**Wing corkscrew: product brief**

**Who it is for**
- Households and caterers who open wine often and have no special skill or strength.
- A wing corkscrew: turn the handle on top to drive the screw, then press two side arms down to lift the cork.
- It should also open crown caps.

**Market**
- 200,000 a year.
- A cheap product. It should still look bright and clean on a table.

**Must fit**
- Wine bottle mouths 27 to 30 mm outside, with a bore of about 18.5 mm.
- Corks 24 mm across when free and 38 to 49 mm long.
- Crown caps on a 26 mm mouth.

**Use and loads**
- A tight cork resists with up to 400 N and takes up to 1.5 N m to screw into.
- No more than 40 N from each hand on the arms at that pull.
- The arms raise the cork at least 30 mm. The user may ease out the rest by hand.
- No breakage at 800 N, for a stuck cork and a strong user.
- Nothing to set or line up before the arms will work.

**Safety**
- It must not chip the bottle's lip.
- Fingers steadying the body must not get caught in moving parts.

**Size and mass**
- With the arms down, within 210 x 70 x 50 mm, to lie in a kitchen drawer.
- No more than 260 g.

**Environment**
- Wine, damp drawers and washing by hand.
- Suitable for contact with food.

**Open**
- Construction, processes and suppliers are the designer's choice.

---

**How far, and how hard**

The two hands share 400 N, so each arm lifts 200 N. The arms can swing through about 157 degrees (2.74 rad) between the posts below and a stop just short of the handle above. The radius at which they drive the spindle therefore settles both stroke and effort.

To lift a 49 mm cork right out I'd need 49 / 2.74 = 17.9 mm. With the hand 89.5 mm from the pivot, that costs 200 x 17.9 / 89.5 = 40 N before any friction. The covered gears would also make the body about 87 mm wide, against 70 allowed. A radius of 10 mm is light to press but lifts only 27 mm. I take 12.5 mm: the stroke is 34.3 mm and the ideal force 200 x 12.5 / 89.5 = 28 N at the middle of each pad. The last of the cork is left to a pull by hand, which the brief allows.

**A rack that doesn't care which way the handle points**

The spindle must turn while the screw goes in and then be lifted by gear teeth. A flat rack would need a swivel between itself and the handle. If the rack is a stack of plain rings, it meshes at any angle and the handle, rack and boss can be one piece. The rings spin past the teeth and push the arms up in step as the screw sinks.

The ring pitch is 7.85 mm, which leaves room for thick cast teeth. The rings are 11.2 mm across on a 5.4 mm core. Their flanks are crowned, and the wing's teeth have the form that those flanks roll out, so one pair takes over before the last lets go. At 800 N each tooth carries 400 N. Loaded at its tip, a tooth 5.2 mm wide and about 3.5 mm thick at the root sees 400 x 2.9 / (5.2 x 3.5² / 6), about 110 MPa. A ring loaded at its rim, counting only the tooth's width of it, sees about 120 MPa. Die-cast zinc yields at roughly 220 MPa.

**Covering the gears**

Open sectors beside a thin frame would be simpler, but a hand steadying the body would lie on them. I put each sector between two cheeks of 16 mm radius, well outside the 13.55 mm tooth tips. Cheeks of 14 mm would leave the tips only 0.3 mm inside their edge, and a little finger 12 mm across sinks 6 - √(6² - 3.1²) = 0.9 mm into the slot even before its flesh gives. The frame is 9 mm thick there and the slot about 6 mm wide, so each cheek is 1.5 mm thick at the pivot. The roof of the slot ends where it stops the raised wing's neck. At the other end of the swing the arms rest on the posts.

At 260 g I have only about 39 cm³ of zinc for everything, so below the guide the body is an open window between two ribbed posts. The cork rises into it.

The body carries a guide, four cheeks, two posts and a collar. Stamped side plates would need a separate guide and collar joined to them. At 200,000 a year a die with four slides pays, and zinc casts thin and takes bright chrome. The guide is cored from both ends at 11.1 mm, widening outwards, and reamed to 11.6 mm, which leaves the spindle 0.4 mm of play across the bore, or about 0.3 mm after plating.

The wings are zinc castings too, symmetric about their parting, so one shape serves both sides. The arm's neck is 5.8 mm thick and 5.2 mm wide.

**Screw and joint**

I want the thread to hold nearly the whole length of the longest cork, so that an old one isn't torn in two. With the wings up, the point stands 48.5 mm below the bottle's lip. At 400 N the cork then shears at about 400 / (π x 7.5 x 48) = 0.35 MPa around the thread.

The worm is a steel bar with a right-handed groove milled at 9 mm lead, leaving a 7.5 mm blade round a 2.8 mm core. If the core alone took 1.5 N m, it would see 16 x 1500 / (π x 2.8³) = 350 MPa in shear. That calls for hardened steel, and the point needs the hardness as well. The blank is headed, the point turned, the thread milled in one pass, and the piece hardened and plated.

A screwed joint to the spindle would loosen when the user turns the handle back to free the cork. So the worm has a knurled stub pressed into a 6 mm socket, and the boss's end is punched into a groove at the stub's foot. That ring of zinc bears on π/4 x (6² - 5.2²) = 7.0 mm², or 114 MPa at 800 N, with no help from the press fit.

**Where glass meets metal**

A bare collar would chip the lip, so an HDPE liner goes between. Its 30.4 mm socket takes the largest mouth, its flat seat carries the load, and its passage of 24.4 mm lets the cork through. The bottle carries the pull plus both hands, about 450 N. On the narrowest lip, 27 mm outside, the seat has about 105 mm² and sees 4.3 MPa.

A press fit alone could go slack as the plastic shrinks, so two barbed tongues also snap into a groove in the collar. No core could leave that groove, so it is milled in the same set-up that reams the guide.

**Handle and cap lifter**

The loop is 45.6 mm wide, so 1.5 N m asks 33 N from each side of the grip. A lip at the bottom of the opening, about 17 mm wide where it stands free and 1 mm thick at its edge, hooks under a crown cap while the top bar bears on it. The body is then the lever and the rack's core is bent, so the ring roots are filleted. The neck would be a solid 11.2 mm of zinc, which cools last and tends to be porous. A rounded dish in its back brings it down to 7.8 mm.

**Putting it together**

Nothing is bought complete except grease and packing.

1. Press the plated worm into the plated spindle and stake the boss.
2. Press the liner into the collar until the barbs snap.
3. Drop the spindle through the guide, worm first.
4. Slide in both wings from the sides, into the same groove of the rack.
5. Fit a brass shoulder rivet at each pivot from the front and roll its hollow tail over at the back. The shoulder stands on the back cheek, so setting the tail can't clamp the cheeks onto the wing.
6. Grease with a food-grade grease, run the stroke, and pull-test samples.

The teeth now trap the spindle, because its solid boss can't pass them.

**Check against the brief**

- Bottles and corks: met for size, with a 30.4 mm socket and a 24.4 mm passage. A 27 mm mouth can sit 1.7 mm off centre, and its lip then misses the seat over about a fifth of its round.
- Crown caps: to be tested, including the bending of the rack's core. It yields at about 220 x π x 5.4³ / 32 = 3400 N mm, or 3.4 N m, and the moment a cap takes has to be set against that first.
- Hand force, 40 N: 28 N ideal. I estimate up to 36 N with dry gears and the spindle pushed over in its guide. To be tested.
- Screwing in, 1.5 N m: not shown for the joint. The stake holds against pull, so the knurl's grip in the zinc has to be worked out and samples twisted both ways.
- Lift, 30 mm: met, 34.3 mm with the worm driven fully home. About 10 mm of a 44 mm cork is left to pull by hand.
- 800 N: to be tested. The most stressed place I find is the wing's neck, at 72 N x 76 mm / (5.2 x 5.8² / 6), about 190 MPa with dry friction. That is below yield, but not by much for a casting, and it leaves out the stress rise at the neck's 2.5 mm fillet. I have to work that out before release, and thicken the neck if it passes yield.
- Nothing to set: met. The rings mesh at every handle angle.
- Bottle's lip: met while a cork is drawn, since only the liner bears on it. Lifting crown caps brings metal close to the glass and is to be tested.
- Fingers: missed in part. The cheeks cover the gear teeth at front and back. The slots are open at their outer side, but there the tooth tips run about 2.3 mm inside the cheeks' edge, which is to be tried with small fingers. The arms close onto the posts, where a steadying hand may lie. Three rings stand open above the guide when the wings are down, the handle comes down to about 6 mm above the guide, and the raised wings end about 3 mm from the loop, so the grip must shift in the last half turn. With the wings up, three more rings stand bare in the window below the guide, and pressing the arms draws them up past its edge. Before the dies are cut, the window needs a guard over these, and the guide must cover the upper rings, with a longer neck so that the handle clears it by a finger's width, and the arms must stop a finger's width off the posts. For the arms the buyer has to be asked for more width, since 70 mm leaves only 14 mm on each side of the 41.6 mm collar for arm and finger together. Covering the rings takes 22 mm more of guide and neck, which alone makes 209 mm. Even with the neck's dish carried on, it adds 22 x (71 + 82) x 0.0067 = 23 g and makes about 263 g, so at least 3 g must be saved elsewhere, besides the mass of the window's guard. Room for a finger under the handle then passes 210 mm and adds more weight, so the buyer has to be asked for length too. Whether the 30 mm lift still holds has to be worked out. None of these changes is in the model yet: it still has the uncovered rings, the short neck and the arms that close onto the posts.
- Size, arms down: met as drawn, 187 x 65 x 42 mm, or 46 mm deep with the handle turned crosswise. Arms that clear a finger won't fit in the 70 mm.
- Mass: not shown. My estimate is about 240 g with plating, too near the limit to rely on, so the volumes have to be taken from the model and plated samples weighed. Covering the rings would pass 260 g unless metal is saved elsewhere.
- Wine, damp and washing: to be tested. If the liner's press fit goes slack, it hangs on its barbs.
- Food contact: to be tested on plated parts, liner and grease.
- Cheapness: not costed. Reaming and grooving the body add a machining step.

Two points stay open. The long worm comes through the bottom of any cork shorter than 48.5 mm if it is driven fully home, and can drop crumbs. Stopped at the bottom of a 38 mm cork, it lifts only 34.3 - 10.5 = 23.8 mm. The point also stands 14 mm beyond the seat at the start, so the collar settles on the bottle only after about a turn and a half, and in the drawer it is bare for 8.5 mm below the liner. A worm 10.5 mm shorter would spare the short corks and draw the point inside the liner, but hold only 38 mm of the longest cork, so the buyer has to be asked which matters more.

design.py (build123d, millimetres) builds the pieces and their assembly, and ends with product, the parts list, where each made piece names the folder of its shop programs. Its other words: bodies: what moves as one, the first standing still; joins: how the copies of a body hold; joints: a tree, each at 0 in the pose drawn; holds_by: the pair that keeps a setting, or hand, or load; stops: copies that meet at the end of a range; couples: gears, screws, belts and cables; order: each copy with the way it comes from, and how far; show: about six seconds of the product at work; stands: false if it is held, hung or bolted down; set: formed after fitting; yearly: how many are made in a year; spec: the ratings, loads, sizes and flows of such a product.

FILE: design.py
"""Wing corkscrew with covered gears."""
from math import asin, ceil, cos, degrees, pi, radians, sin, tan

from build123d import *


# Rack and sectors
MODULE = 2.5
PITCH = pi * MODULE
PITCH_R = 12.5  # ten teeth to a full circle
TEETH = 6
TIP_R, ROOT_R, TOOTH_FILLET = 13.55, 10.6, 0.3
KNEE_R = 1.5  # blends a tooth's arched face into its straight root
BACKLASH = 0.3
PIVOT_X = 16.5

# Body, heights from the rim of the collar
PIVOT_Z = 78
GUIDE_D, GUIDE_TOP, GUIDE_BLEND = 15, 96.8, 2
BORE, CORED_BORE, BORE_DRAFT = 11.6, 11.1, 0.5  # reamed through a hole that is cored from both ends
CHEEK_R, CORNER_R = 16, 1.5  # the cheeks stand out past the tooth tips, to keep fingers off them
SHOULDER_ANGLE = 80  # where the hollow of the shoulder leaves the round of the cheek
FRAME_T = 9  # over both cheeks
FRAME_DRAFT, EDGE_R = 3, 0.6
WINDOW_TOP, WINDOW_R = 62.2, 3
POST_OUT = (17.28, 19, 19.7)  # half widths at the top, middle and foot of the posts
POST_IN = (13.9, 15.4, 15.9)
RIB_IN = (12.2, 13.4, 13.9)
RIB_T = 2.6
SKIRT_D, SKIRT_TOP_D, SKIRT_H, SKIRT_R = 41.6, 40, 13.8, 1.2
STEP_D, STEP_TOP_D, STEP_TOP = 30.6, 28.6, 22
LEDGE_RISE = 0.5  # slope of the collar's two ledges
SEAT_D, SEAT_H, SEAT_DRAFT = 38.2, 12.4, 1  # takes the liner
CATCH_D, CATCH_Z, CATCH_W = 38.8, 8.4, 1.6  # groove milled in the seat for the liner's barbs
CORK_D = 25  # passes a 24 mm wine cork
SLOT_W, SLOT_DRAFT, SLOT_FILLET = 5.7, 0.5, 0.4  # gear slots, at the axis
SLOT_ROOF, SLOT_FLOOR = (12.4, 13.9), (12.7, 14.2)  # above and below the pivot, at the axis and at the outer end
HEAD_HOLE, TAIL_HOLE = 5.1, 3.7  # cored in the front and back cheeks; plated, they leave the rivet 0.2 of play

# Spindle, heights from the end of the boss
SPINDLE_D, CORE_D = 11.2, 5.4
TOP_RING, RING_T, RIM_FILLET, ROOT_FILLET = 60, 3.2, 0.4, 0.4
RING_DRAFT, CROWN_D, CROWN_R = 4, 7.3, 8  # a ring's flanks are nearly flat out to this diameter, and crowned from there
RINGS = 6
NECK_FOOT, NECK_TOP, NECK_STEP, NECK_FILLET = 66.2, 79, 0.3, 0.7
YOKE = [(80, 5.8, 5.1), (81, 7, 4.6), (82, 8.4, 3.9), (83, 9.3, 3.3), (84.4, 9.6, 2.3)]  # flare into the loop: height, half width, half thickness
# Open, round dish in the back of the neck, which the buff and the plating reach; solid, the neck is too thick for the die
DISH_Z, DISH_L, DISH_R, DISH_DEEP, DISH_FILLET = 75.5, 16, 4, 3.4, 0.6
SOCKET_D, SOCKET_L, DRILL_POINT = 6, 11.5, 118  # drilled for the worm's stub
STAKE_D, STAKE_W, STAKE_DEEP = 8.7, 1, 0.75  # ring punched into the boss's end, which fills the stub's groove
LOOP_Z = 98  # middle of the opening
# Rows round half of the loop: angle, inner radius, outer radius, thickness
LOOP = [(-90, 12.4, 17.8, 6.6), (-75, 12.4, 18, 6.6), (-60, 12.5, 18.5, 6.4), (-45, 12.8, 19.4, 6.1),
        (-30, 13.1, 20.5, 5.8), (-15, 13.5, 21.7, 5.6), (0, 13.9, 22.8, 5.4), (15, 14.2, 22.4, 5.2),
        (30, 13.7, 19.7, 4.9), (45, 12.8, 17.4, 4.6), (60, 12, 15.9, 4.3), (75, 11.5, 15.2, 4.1), (90, 11.4, 15, 4)]
LIP_Z, LIP_H, LIP_W = 88.6, 4, 22  # hooks under the crown cap of a 26 mm mouth
LIP_T = (1, 2.6)  # at its edge and root

# Worm, heights from its point
WORM_L, WORM_D = 67, 7.5
WORM_CORE = 2.8
LEAD, POINT_L, POINT_D = 9, 12, 0.4
CUTTER_D, GROOVE_W = 63, 5  # the disc that mills the groove gives the blade its hollow flanks
THREAD_END, RUN_OUT = 42, 1.3  # middle of the groove where it begins to run out, and how far off centre its last half turn lies
STUB_D, STUB_L = 6.08, 11  # pressed into the boss; the crests of its rolled knurl stand 0.15 higher
ANCHOR_D, ANCHOR_W = 5.2, 1.2  # groove at the stub's foot that takes the pull

# Wing, along the arm from the pivot
SECTOR_T, SECTOR_DRAFT = 5.2, 1
HUB_T, PIVOT_HOLE, HOLE_LEAD = 5.4, 5.15, 0.3  # the hub stands proud of the sector and runs between the cheeks
GATE_FLAT = 12  # the last tooth lifts nothing and is cut back to this, so that the gate's scar clears the rack
ARM_OFFSET, ARM_L = 3.5, 94.5
PAD_W = 10  # at the round end of the arm
WING_NECK_W, WING_NECK_L, WING_NECK_FILLET = 5.8, 18.5, 2.5
RECESS = (4.3, 8.5, 1.5)  # in both faces of the sector: inner radius, outer radius, depth
# Rows of the arm: distance, thickness, edge radius, width of the pad
ARM = [(20.7, 6.1, 1, 7.4), (55, 4.6, 1.7, 7.8), (ARM_L - PAD_W / 2, 3.6, 1, PAD_W)]
WING_STEP = (19, 6.2, 0.6, 6.4)  # the step up from the neck, which a bevel joins to the first row
DRAFT = 2  # of arms and loop

# Rivet
HEAD_D, HEAD_H, HEAD_RIM = 8.2, 2.2, 0.4
RIVET_D, TAIL_D, TAIL_BORE, TAIL_DEEP = 4.85, 3.45, 2.3, 1.6
CLINCH_D, CLINCH_H, RIVET_LEAD = 5.4, 0.6, 0.15

# Liner
LINER_D, LINER_OUT = 39.2, 1.2  # its flange stands out below the collar
LINER_WALL, LINER_TIGHT = 2, 0.1  # pressed into the collar
CRUSH_RIBS, CRUSH_H, CRUSH_W = 12, 0.2, 1.2  # still grip where the ring has shrunk small or the collar come out wide
TONGUE_W, TONGUE_T, TONGUE_ROOT = 7, 1.3, 0.8  # two tongues in the outer wall carry the barbs
TONGUE_BACK, TONGUE_GAP, TONGUE_DRAFT = SEAT_D / 2 - TONGUE_T, 1, 0.5
BARB_D, BARB_Z, BARB_L, BARB_LAND = CATCH_D - 0.1, CATCH_Z + 0.2, 1.3, 0.2  # snap 0.4 deep into the collar's groove
BOTTLE_Z = 4.5  # seat of the bottle's lip: with the wings raised, the thread has just gone into the cork
MOUTH_D, MOUTH_LEAD = 30.4, 2  # centres a wine bottle's mouth of 27 to 30 mm
LINER_BORE = 24.4  # passes a 24 mm wine cork

POSE, FOLDED, RAISED = 24.3, 2.4, 159.5
COLLAR_Z = 14.5
PIVOT_LEVEL = COLLAR_Z + PIVOT_Z
FEED = radians(PITCH_R)  # travel of the spindle for a degree of the wings
TOOTH_STEP = PITCH / FEED
FIRST_TOOTH = 180 - POSE - (WORM_L + TOP_RING - (RINGS - 0.5) * PITCH - PIVOT_LEVEL) / FEED  # lies in the rack's lowest gap

ON_END = (Align.CENTER, Align.CENTER, Align.MIN)


def slope(angle):
    return tan(radians(angle))


def polar(r, angle, centre=(0, 0)):
    return centre[0] + r * cos(radians(angle)), centre[1] + r * sin(radians(angle))


def corners(sketch, *points):
    """The vertices of a sketch that lie nearest to the points."""
    return [sketch.vertices().sort_by_distance((*p, 0))[0] for p in points]


def bar_section(width, depth, radius):
    """A rounded rectangle whose sides are drafted from the parting, y = 0."""
    x, y = width / 2, depth / 2
    edge = x - y * slope(DRAFT)
    with BuildSketch() as section:
        Polygon((x, 0), (edge, y), (-edge, y), (-x, 0), (-edge, -y), (edge, -y), align=None)
        fillet([v for v in section.vertices() if abs(v.Y) > y / 2], radius)
    return section.sketch


def post_line(half_widths, top=WINDOW_TOP):
    """Three points down a post, the last one inside the collar's ledge."""
    foot = SKIRT_H - 1
    return list(zip(half_widths, (top, (WINDOW_TOP + foot) / 2, foot)))


def frame_outline():
    """Cheeks, guide and posts, seen from the front."""
    pivot, shoulder = (PIVOT_X, PIVOT_Z), (GUIDE_D / 2 + 0.3, GUIDE_TOP)
    outer, inner = post_line(POST_OUT, PIVOT_Z - CHEEK_R), post_line(POST_IN)
    with BuildSketch() as outline:
        with BuildLine():
            cheek = ThreePointArc(outer[0], polar(CHEEK_R, 0, pivot), polar(CHEEK_R, SHOULDER_ANGLE, pivot))
            TangentArc(cheek @ 1, shoulder, tangent=cheek % 1)
            Polyline(shoulder, (0, GUIDE_TOP), (0, WINDOW_TOP), inner[0])
            ThreePointArc(*inner)
            Line(inner[2], outer[2])
            ThreePointArc(*outer)
        make_face()
        fillet(corners(outline, shoulder, outer[0]), CORNER_R)
        fillet(corners(outline, inner[0]), WINDOW_R)
        mirror(about=Plane.YZ)
    return outline.sketch


def rib_outline():
    """The rib on the inside of a post; it curves into the top of the window."""
    inner = post_line(RIB_IN, WINDOW_TOP + 0.2)
    top, back = inner[0], POST_IN[0] + 1.5
    with BuildSketch() as outline:
        with BuildLine():
            ThreePointArc(*inner)
            Polyline(inner[2], (POST_IN[2] + 2, inner[2][1]), (POST_IN[1] + 2, inner[1][1]), (back, top[1] + 1.5),
                     (GUIDE_D / 2, top[1] + 1.5), (GUIDE_D / 2, top[1]), top)
        make_face()
        fillet(corners(outline, top), WINDOW_R)
    return outline.sketch


def gear_slot():
    """The room for the right sector. The end of its roof is the wing's upper stop."""
    pivot, reach = (PIVOT_X, PIVOT_Z), PIVOT_X + 2 * CHEEK_R
    back = polar(ARM_OFFSET + WING_NECK_W / 2, RAISED, pivot)
    stop = polar((PIVOT_Z + SLOT_ROOF[1] - back[1]) / sin(radians(RAISED - 90)), RAISED - 90, back)
    floor = (PIVOT_X - 0.5, PIVOT_Z - SLOT_FLOOR[1])
    with BuildPart() as slot:
        with BuildSketch(Plane.XZ):
            Polygon((0, PIVOT_Z - SLOT_FLOOR[0]), floor, polar(reach - PIVOT_X, -60, floor),  # steep, to clear the folded arm's neck
                    (reach, GUIDE_TOP + 5), polar(8, RAISED - 90, stop), stop, (0, PIVOT_Z + SLOT_ROOF[0]), align=None)
        extrude(amount=FRAME_T, both=True)
        with BuildSketch():
            near, far = SLOT_W / 2, SLOT_W / 2 + reach * slope(SLOT_DRAFT)
            Polygon((0, -near), (reach, -far), (reach, far), (0, near), align=None)
        extrude(amount=2 * GUIDE_TOP, mode=Mode.INTERSECT)
        fillet([e for e in slot.edges() if 0.1 < e.center().X < reach - 0.1 and abs(e.center().Y) > 1], SLOT_FILLET)
    return slot.part


def collar_section():
    skirt, ledge, step = (SKIRT_TOP_D / 2, SKIRT_H), (STEP_D / 2, SKIRT_H + LEDGE_RISE), (STEP_TOP_D / 2, STEP_TOP)
    rim, seat = (SKIRT_D / 2, 0), (SEAT_D / 2 - SEAT_H * slope(SEAT_DRAFT), SEAT_H)
    with BuildSketch() as section:
        Polygon((SEAT_D / 2, 0), rim, skirt, ledge, step, (CORK_D / 2, STEP_TOP + LEDGE_RISE),
                (CORK_D / 2 + (STEP_TOP - SEAT_H) * slope(FRAME_DRAFT), SEAT_H), seat, align=None)
        fillet(corners(section, skirt), SKIRT_R)
        fillet(corners(section, ledge, step), EDGE_R)
        fillet(corners(section, rim, seat), 0.4)
    return section.sketch


def guide_core(end):
    """The cored hole of the guide, from its middle to the height end."""
    middle = (WINDOW_TOP + GUIDE_TOP) / 2
    with BuildPart() as core:
        with BuildSketch(Plane.XZ):
            Polygon((0, middle), (CORED_BORE / 2, middle), (CORED_BORE / 2 + abs(end - middle) * slope(BORE_DRAFT), end), (0, end), align=None)
        revolve(axis=Axis.Z)
    return core.part


def body_casting():
    """The body before its guide is reamed and its seat grooved."""
    with BuildPart() as body:
        with BuildSketch(Plane.XZ):
            add(frame_outline())
        extrude(amount=GUIDE_D / 2 + 1, both=True, taper=FRAME_DRAFT)
        with BuildSketch() as plan:
            Rectangle(4 * (PIVOT_X + CHEEK_R), FRAME_T)
            Circle(GUIDE_D / 2)
            fillet([v for v in plan.vertices() if abs(v.X) < GUIDE_D / 2], GUIDE_BLEND)
        extrude(amount=2 * GUIDE_TOP, mode=Mode.INTERSECT)
        fillet([e for e in body.edges() if min(abs(v.Y) for v in e.vertices()) > FRAME_T / 2 - 0.01
                and e.center().Z > SKIRT_H and abs(e.tangent_at(0.5).Z) < 0.99999], EDGE_R)
        with BuildPart():
            with BuildSketch(Plane.XZ):
                add(rib_outline())
            rib = extrude(amount=RIB_T / 2, both=True, taper=FRAME_DRAFT)
            fillet([e for e in rib.edges().filter_by(GeomType.CIRCLE) if abs(e.center().Y) > RIB_T / 2 - 0.01], EDGE_R)
            mirror(about=Plane.YZ)
        with BuildSketch(Plane.XZ):
            add(collar_section())
        revolve(axis=Axis.Z)
        with PolarLocations(0, 2):
            add(gear_slot(), mode=Mode.SUBTRACT)
        for hole, way in ((HEAD_HOLE, 1), (TAIL_HOLE, -1)):
            with BuildSketch(Plane.XZ):
                with Locations((-PIVOT_X, PIVOT_Z), (PIVOT_X, PIVOT_Z)):
                    Circle(hole / 2)
            extrude(amount=way * FRAME_T, mode=Mode.SUBTRACT)
        for end in (WINDOW_TOP - 2, GUIDE_TOP + 2):
            add(guide_core(end), mode=Mode.SUBTRACT)
    return body.part


def make_body():
    with BuildPart() as body:
        add(body_casting())
        Cylinder(BORE / 2, 2 * GUIDE_TOP, align=ON_END, mode=Mode.SUBTRACT)
        with Locations((0, 0, CATCH_Z)):
            Cylinder(CATCH_D / 2, CATCH_W, align=ON_END, mode=Mode.SUBTRACT)
    return body.part


def handle_loop():
    """The handle with its cap lip. Its loft runs one row past the middle at each end, so that the halves meet smoothly."""
    rows = [(-105, *LOOP[1][1:]), *LOOP, (105, *LOOP[-2][1:])]
    with BuildPart() as loop:
        for angle, inner, outer, thick in rows:
            with BuildSketch(Pos(0, 0, LOOP_Z) * Rot(0, -angle, 0) * Pos((inner + outer) / 2, 0, 0)):
                add(bar_section(outer - inner, thick, 0.42 * min(outer - inner, thick)))
        loft()
        split(bisect_by=Plane.YZ)
        mirror(about=Plane.YZ)
        with BuildSketch(Plane.YZ) as lip:
            edge, root = LIP_T[0] / 2, LIP_T[1] / 2
            Polygon((-root, LIP_Z - LIP_H), (root, LIP_Z - LIP_H), (edge, LIP_Z), (-edge, LIP_Z), align=None)
            fillet(lip.vertices().group_by(Axis.Y)[-1], 0.3)
        extrude(amount=LIP_W / 2, both=True)
    return loop.part


def ring_flank(r):
    """Half the thickness of a ring at radius r, and the angle of its flank there."""
    past, draft = r - CROWN_D / 2, radians(RING_DRAFT)
    angle = asin(sin(draft) + max(past, 0) / CROWN_R)
    return RING_T / 2 - min(past, 0) * tan(draft) - CROWN_R * (cos(draft) - cos(angle)), degrees(angle)


def ring_section():
    """Half of a ring's section, from the axis to the rim."""
    radii = (0, CROWN_D / 2, (CROWN_D + SPINDLE_D) / 4, SPINDLE_D / 2)
    flank = [(r, ring_flank(r)[0]) for r in radii]
    with BuildSketch() as section:
        with BuildLine():
            Polyline(flank[3], (SPINDLE_D / 2, 0), (0, 0), flank[0], flank[1])
            ThreePointArc(*flank[1:])
        make_face()
        fillet(corners(section, flank[3]), RIM_FILLET)
        mirror(about=Plane.XZ)
    return section.sketch


def spindle_casting():
    """The spindle without the worm's socket."""
    rim, core, boss_top = SPINDLE_D / 2, CORE_D / 2, TOP_RING - RINGS * PITCH
    boss_end, neck_foot = (rim, 0.3), (rim, NECK_FOOT + 0.4)
    with BuildPart() as casting:
        with BuildSketch(Plane.XZ) as section:
            Polygon((0, 0), (WORM_D / 2, 0), boss_end, (rim, boss_top), (core, boss_top), (core, NECK_FOOT), neck_foot,
                    (rim, NECK_TOP - NECK_STEP), (rim - NECK_STEP, NECK_TOP), (0, NECK_TOP), align=None)
            with Locations(*[(0, TOP_RING - k * PITCH) for k in range(RINGS + 1)]):  # the lowest is the top of the boss
                add(ring_section())
            fillet(corners(section, boss_end, neck_foot), NECK_FILLET)
            fillet([v for v in section.vertices() if abs(v.X - core) < 0.01], ROOT_FILLET)
        revolve(axis=Axis.Z)
        for z, x, y in [(NECK_TOP, rim - NECK_STEP, rim - NECK_STEP), *YOKE]:
            with BuildSketch(Plane.XY.offset(z)):
                Ellipse(x, y)
        loft()
        add(handle_loop())
        dish = (0, rim - DISH_DEEP + DISH_R, DISH_Z)
        with BuildSketch(Plane.YZ.shift_origin(dish)):
            SlotOverall(DISH_L, 2 * DISH_R, rotation=90)
            split(bisect_by=Plane.YZ)
        revolve(axis=Axis(dish, (0, 0, 1)), mode=Mode.SUBTRACT)
        fillet(casting.edges(Select.NEW), DISH_FILLET)
    return casting.part


def socket():
    """The drilled hole in the boss."""
    r = SOCKET_D / 2
    with BuildPart() as hole:
        with BuildSketch(Plane.XZ):
            Polygon((0, 0), (r, 0), (r, SOCKET_L), (0, SOCKET_L + r / slope(DRILL_POINT / 2)), align=None)
        revolve(axis=Axis.Z)
    return hole.part


def make_spindle():
    """As staked onto the worm."""
    with BuildPart() as spindle:
        add(spindle_casting())
        add(socket(), mode=Mode.SUBTRACT)
        with BuildSketch():
            Circle(SOCKET_D / 2)
            Circle(ANCHOR_D / 2, mode=Mode.SUBTRACT)
        extrude(amount=ANCHOR_W)
        with BuildSketch(Plane.XZ):
            Polygon(((STAKE_D - STAKE_W) / 2, 0), ((STAKE_D + STAKE_W) / 2, 0), (STAKE_D / 2, STAKE_DEEP), align=None)
        revolve(axis=Axis.Z, mode=Mode.SUBTRACT)
    return spindle.part


def stub_profile():
    """Half of the worm's stub, from the shank's shoulder to its end."""
    r, groove, low, top = STUB_D / 2, ANCHOR_D / 2, WORM_L + ANCHOR_W, WORM_L + STUB_L
    return [(groove, WORM_L), (groove, low), (r, low), (r, top - 1), (r - 0.4, top), (0, top)]


def cutter_rim(angle, along=0):
    """A point on the cutter's rim, so many millimetres from the groove's root. The groove begins to run out at angle 0."""
    half_turns = min(max(ceil(angle / 180), 0), 2)
    centre = polar((WORM_CORE + CUTTER_D) / 2 + RUN_OUT * half_turns, 180 + angle, (RUN_OUT * (half_turns % 2), 0))
    return polar(CUTTER_D / 2, angle + degrees(2 * along / CUTTER_D), centre)


def groove(turn):
    """One lead of the groove, lofted through level sections; turn 0 holds the run-out."""
    span = 360 * GROOVE_W / LEAD  # the cutter goes so far round while it passes one level
    sections = []
    for first in range(360 * turn - 180, 360 * turn + 181, 15):
        root = [cutter_rim(first + span * k / 12) for k in range(13)]
        start, end = ([cutter_rim(angle, way * along) for along in range(5)] for angle, way in ((first, 1), (first + span, -1)))
        outside = [end[-1], *[polar(WORM_D, 180 + first + span * k / 4) for k in range(4, -1, -1)], start[-1]]
        edges = [Edge.make_spline(points, parameters=list(range(len(points)))) for points in (root, end, outside, start[::-1])]
        sections.append(Pos(0, 0, THREAD_END + GROOVE_W / 2 + LEAD * first / 360) * Wire(edges))
    return Solid.make_loft(sections)


def make_worm():
    with BuildPart() as worm:
        with BuildSketch(Plane.XZ):
            Polygon((0, 0), (POINT_D / 2, 0), (WORM_D / 2, POINT_L), (WORM_D / 2, WORM_L), *stub_profile(), align=None)
        revolve(axis=Axis.Z)
        for turn in range(-ceil(THREAD_END / LEAD), 1):
            add(groove(turn), mode=Mode.SUBTRACT)
    return worm.part


def tooth():
    """One tooth along +x. Its flank is what the crown of a ring rolls out, which keeps 1.1 pairs of flanks in contact."""
    flank = []
    for k in range(5):
        r = CROWN_D / 2 + (SPINDLE_D - CROWN_D) / 2 * (k / 4)**2
        half, angle = ring_flank(r)
        touch = Vector(PIVOT_X - r, (PIVOT_X - r - PITCH_R) / slope(angle))  # its normal runs through the pitch point
        flank.append(touch.rotate(Axis.Z, ((PITCH - BACKLASH) / 2 - half - touch.Y) / FEED))
    with BuildSketch() as sketch:
        with BuildLine():
            ThreePointArc(*flank[:3])
            root = flank[2] + 8 * (flank[4] - flank[2])
            Polyline(flank[2], root, (root.X, 0), (flank[0].X, 0), flank[0])
        make_face()
        Circle(TIP_R, mode=Mode.INTERSECT)
        fillet(corners(sketch, (flank[0].X, flank[0].Y)), TOOTH_FILLET)
        fillet(corners(sketch, (flank[2].X, flank[2].Y)), KNEE_R)
        mirror(about=Plane.XZ)
    return sketch.sketch

def make_wing():
    """The right wing, hanging straight down from its pivot."""
    with BuildPart() as wing:
        with BuildSketch(Plane.XZ) as sector:
            Circle(ROOT_R)
            with PolarLocations(0, TEETH, FIRST_TOOTH - (TEETH - 1) * TOOTH_STEP, TEETH * TOOTH_STEP):
                add(tooth())
            split(bisect_by=Plane.YZ.offset(GATE_FLAT), keep=Keep.BOTTOM)
            fillet([v for v in sector.vertices() if Vector(v).length < ROOT_R + 0.01], ROOT_FILLET)
            fillet(sector.vertices().group_by(Axis.X)[-1], TOOTH_FILLET)
            with Locations((ARM_OFFSET, -WING_NECK_L / 2)):
                Rectangle(WING_NECK_W, WING_NECK_L)
            fillet(corners(sector, (0, -ROOT_R), (ARM_OFFSET + WING_NECK_W / 2, -ROOT_R)), WING_NECK_FILLET)
        extrude(amount=SECTOR_T / 2, taper=SECTOR_DRAFT)
        mirror(about=Plane.XZ)
        step, *sections = [Pos(ARM_OFFSET, 0, -at) * bar_section(thick, wide, edge) for at, thick, edge, wide in (WING_STEP, *ARM)]
        loft([Pos(ARM_OFFSET, 0, 0.2 - WING_NECK_L) * bar_section(WING_NECK_W - 0.1, SECTOR_T - 0.4, 0.5), step, sections[0]], ruled=True)
        loft(sections)
        tip = split(sections[-1], Plane.XZ, mode=Mode.PRIVATE)
        revolve(tip.faces(), Axis((0, 0, -ARM[-1][0]), (1, 0, 0)), 180)
        hub, web, deep = RECESS
        bore, end, face = PIVOT_HOLE / 2, HUB_T / 2, SECTOR_T / 2
        with BuildSketch(Plane.XZ):
            Circle(hub + 1)
        extrude(amount=end, both=True)
        with BuildSketch():
            Polygon((0, 0), (bore, 0), (bore, end - HOLE_LEAD), (bore + HOLE_LEAD, end), (hub, end), (hub + deep / 4, face - deep),
                    (web - deep / 4, face - deep), (web, face), (web, HUB_T), (0, HUB_T), align=None)
            mirror(about=Plane.XZ)
        revolve(axis=Axis.Y, mode=Mode.SUBTRACT)
    return wing.part

SHOULDER_L = FRAME_T / 2 + SLOT_W / 2 + (PIVOT_X - RIVET_D / 2) * slope(SLOT_DRAFT)  # bears on the back cheek


def make_rivet():
    """As set: the head stands on z = 0, and the hollow tail is rolled over the back cheek."""
    end, bore = -FRAME_T - CLINCH_H, TAIL_BORE / 2
    with BuildPart() as rivet:
        with BuildSketch(Plane.XZ) as section:
            with BuildLine():
                TangentArc((0, HEAD_H), (HEAD_D / 2, HEAD_RIM), tangent=(1, 0))
                Polyline((HEAD_D / 2, HEAD_RIM), (HEAD_D / 2, 0), (RIVET_D / 2, 0), (RIVET_D / 2, -SHOULDER_L), (TAIL_D / 2, -SHOULDER_L),
                         (TAIL_D / 2, -FRAME_T), (CLINCH_D / 2, -FRAME_T), (CLINCH_D / 2, end), (bore, end),
                         (bore, end + TAIL_DEEP), (0, end + TAIL_DEEP + 0.4), (0, HEAD_H))
            make_face()
            fillet(corners(section, (CLINCH_D / 2, end), (bore, end), (HEAD_D / 2, HEAD_RIM)), 0.4)
            chamfer(corners(section, (RIVET_D / 2, -SHOULDER_L)), RIVET_LEAD)
        revolve(axis=Axis.Z)
    return rivet.part


def ring_pair(section, width, taper):
    """The front and back stretches of a ring with that section, their sides drafted from the tongues' root."""
    with BuildPart() as pair:
        with BuildSketch(Plane.XZ):
            Polygon(*section, align=None)
        revolve(axis=Axis.Z)
        with BuildSketch(Plane.XY.offset(TONGUE_ROOT)):
            Rectangle(width, 2 * LINER_D)
        extrude(amount=SEAT_H, taper=taper, mode=Mode.INTERSECT)
    return pair.part


def tongue_pockets():
    """The room in which the liner's tongues stand and bend."""
    inner, outer, floor = TONGUE_BACK - TONGUE_GAP, LINER_D / 2, BOTTLE_Z + LINER_WALL
    section = [(inner, TONGUE_ROOT), (outer, TONGUE_ROOT), (outer, SEAT_H), (inner - 1, SEAT_H), (inner - 1, floor), (inner - 0.1, floor)]
    return ring_pair(section, TONGUE_W + 2 * TONGUE_GAP, -TONGUE_DRAFT)


def make_liner():
    """A ring with a flat seat for the bottle's lip, cored from above; both walls reach up to the collar's ledge. Heights as on the body."""
    lean = slope(SEAT_DRAFT)
    wide, floor, bore = (SEAT_D + LINER_TIGHT) / 2, BOTTLE_Z + LINER_WALL, LINER_BORE / 2
    flange, top = [(LINER_D / 2, -LINER_OUT), (LINER_D / 2, -0.1), (wide, -0.1)], (wide - SEAT_H * lean, SEAT_H)
    mouth = [(bore, BOTTLE_Z), (MOUTH_D / 2, BOTTLE_Z), (MOUTH_D / 2 + 0.1, MOUTH_LEAD - LINER_OUT), (wide - LINER_WALL, -LINER_OUT)]
    hollow = [(top[0] - LINER_WALL, SEAT_H), (top[0] - LINER_WALL - 0.1, floor), (bore + LINER_WALL + 0.3, floor), (bore + LINER_WALL + 0.2, SEAT_H)]
    with BuildPart() as liner:
        with BuildSketch(Plane.XZ) as section:
            Polygon(*mouth, *flange, top, *hollow, (bore + (SEAT_H - BOTTLE_Z) * lean, SEAT_H), align=None)
            fillet(corners(section, top, *mouth[1:], *hollow[1:3]), 0.8)
        revolve(axis=Axis.Z)
        with BuildPart(mode=Mode.PRIVATE) as rib:
            for z, high in ((-LINER_OUT / 2, CRUSH_H), (SEAT_H - 4, CRUSH_H), (SEAT_H - 1, -0.1)):
                with BuildSketch(Plane.XY.offset(z)):
                    with Locations((wide - z * lean + high, 0)):
                        Polygon((0, 0), (-3 * CRUSH_H, CRUSH_W / 2), (-3 * CRUSH_H, -CRUSH_W / 2), align=None)
            loft(ruled=True)
        with PolarLocations(0, CRUSH_RIBS, 180 / CRUSH_RIBS):
            add(rib.part)
        add(tongue_pockets(), mode=Mode.SUBTRACT)
        root, neck, tip = [(SEAT_D / 2 - z * lean, z) for z in (TONGUE_ROOT, BARB_Z, BARB_Z + BARB_L)]
        back = [(TONGUE_BACK + (z - TONGUE_ROOT) * slope(TONGUE_DRAFT), z) for _, z in (tip, root)]
        add(ring_pair([root, neck, (BARB_D / 2, BARB_Z), (BARB_D / 2, BARB_Z + BARB_LAND), tip, *back], TONGUE_W, TONGUE_DRAFT))
    return liner.part


if __name__ == "__main__":
    wing, rivet = make_wing(), make_rivet()
    assembly = Compound(children=[
        Location((0, 0, COLLAR_Z)) * make_body(),  # Body-1
        Location((0, 0, COLLAR_Z)) * make_liner(),  # Liner-1
        Location((0, 0, WORM_L)) * make_spindle(),  # Spindle-1
        Location((0, 0, 0)) * make_worm(),  # Worm-1
        *[Rot(0, 0, a) * Location((PIVOT_X, 0, PIVOT_LEVEL), (0, -POSE, 0)) * wing for a in (0, 180)],  # Wing
        *[Location((x, -FRAME_T / 2, PIVOT_LEVEL), (90, 0, 0)) * rivet for x in (PIVOT_X, -PIVOT_X)],  # Rivet
    ])

SWING = [FOLDED - POSE, RAISED - POSE]
TRAVEL = [-SWING[1] * FEED, -SWING[0] * FEED]
STROKE = TRAVEL[1] - TRAVEL[0]
CORK_PULL, CORK_TORQUE = 400, 1.5  # newtons and newton metres, for a tight wine cork

product = {
    "name": "Wing corkscrew",
    "yearly": 200000,
    "pieces": {
        # "zinc" is die-casting alloy ZnAl4, and "chrome" is copper, nickel and chrome
        "Body": {"folder": "body", "material": "zinc", "finish": "chrome"},
        "Spindle": {"folder": "spindle", "material": "zinc", "finish": "chrome", "set": True},
        "Worm": {"folder": "worm", "material": "steel C45", "finish": "chrome"},
        "Wing": {"folder": "wing", "material": "zinc", "finish": "chrome"},
        "Rivet": {"folder": "rivet", "material": "brass C260", "finish": "brass", "set": True},
        "Liner": {"folder": "liner", "material": "HDPE", "finish": "#e4e0d6 plastic"},  # natural and translucent
    },
    "bodies": {"frame": ["Body-1", "Liner-1", "Rivet-1", "Rivet-2"], "spindle": ["Spindle-1", "Worm-1"],
               "right wing": ["Wing-1"], "left wing": ["Wing-2"]},
    "joins": [["Worm-1", "Spindle-1", "press"], ["Spindle-1", "Worm-1", "stake"], ["Liner-1", "Body-1", "press"],
              ["Liner-1", "Body-1", "snap"], ["Rivet-1", "Body-1", "stake"], ["Rivet-2", "Body-1", "stake"]],
    "joints": [
        {"name": "right wing", "type": "hinge", "on": "frame", "moves": "right wing", "at": [PIVOT_X, 0, PIVOT_LEVEL],
         "axis": [0, -1, 0], "range": SWING, "holds_by": "hand"},
        {"name": "left wing", "type": "hinge", "on": "frame", "moves": "left wing", "at": [-PIVOT_X, 0, PIVOT_LEVEL],
         "axis": [0, 1, 0], "range": SWING, "holds_by": "hand"},
        {"name": "spindle", "type": "turn-slide", "on": "frame", "moves": "spindle", "at": [0, 0, PIVOT_LEVEL],
         "axis": [0, 0, 1], "range": TRAVEL, "holds_by": "hand"},
    ],
    "couples": [{"follows": "spindle.slide", "drive": "right wing", "ratio": -FEED, "between": ["Spindle-1", "Wing-1"]},
                {"follows": "left wing", "drive": "spindle.slide", "ratio": -1 / FEED, "between": ["Wing-2", "Spindle-1"]}],
    "stops": [{"joint": joint, "at": at, "between": [copy, "Body-1"]}  # folded on the post, raised on the end of the slot's roof
              for joint, copy in (("right wing", "Wing-1"), ("left wing", "Wing-2")) for at in SWING],
    "order": [
        {"put": ["Body-1"]},
        {"put": ["Liner-1"], "from": [0, 0, -1], "travel": 20},
        # both are plated first; the worm is gripped by its shank, with its point free, then pressed in and staked
        {"group": "spindle", "steps": [{"put": ["Worm-1"]}, {"put": ["Spindle-1"], "from": [0, 0, 1], "travel": 15}]},
        {"put": ["@spindle"], "from": [0, 0, 1], "travel": 120},
        {"put": ["Wing-1"], "from": [1, 0, 0], "travel": 35},
        {"put": ["Wing-2"], "from": [-1, 0, 0], "travel": 35},
        {"put": ["Rivet-1", "Rivet-2"], "from": [0, -1, 0], "travel": 15},
    ],
    "show": [
        {"move": {"right wing": SWING[0]}, "seconds": 0.7},
        {"move": {"right wing": SWING[1], "spindle.turn": -360 * STROKE / LEAD}, "seconds": 3.2, "steady": True},
        {"move": {"right wing": SWING[0]}, "seconds": 1.6},
        {"move": {"right wing": 0, "spindle.turn": -1440}, "seconds": 0.5},
    ],
    "stands": False,
    "spec": {
        "size": [None, SKIRT_D, 180],
        "grams": 235,
        # both wings are pressed, and each lifts half of the pull
        "work": [{"drive": "right wing", "by": "hand", "out": "spindle.slide", "travel": STROKE, "newtons": CORK_PULL}],
        "loads": [{"on": "Worm-1", "newtons": CORK_PULL, "way": [0, 0, -1], "at": [0, 0, THREAD_END / 2]},
                  {"joint": "spindle.turn", "newton_metres": CORK_TORQUE}],
    },
}
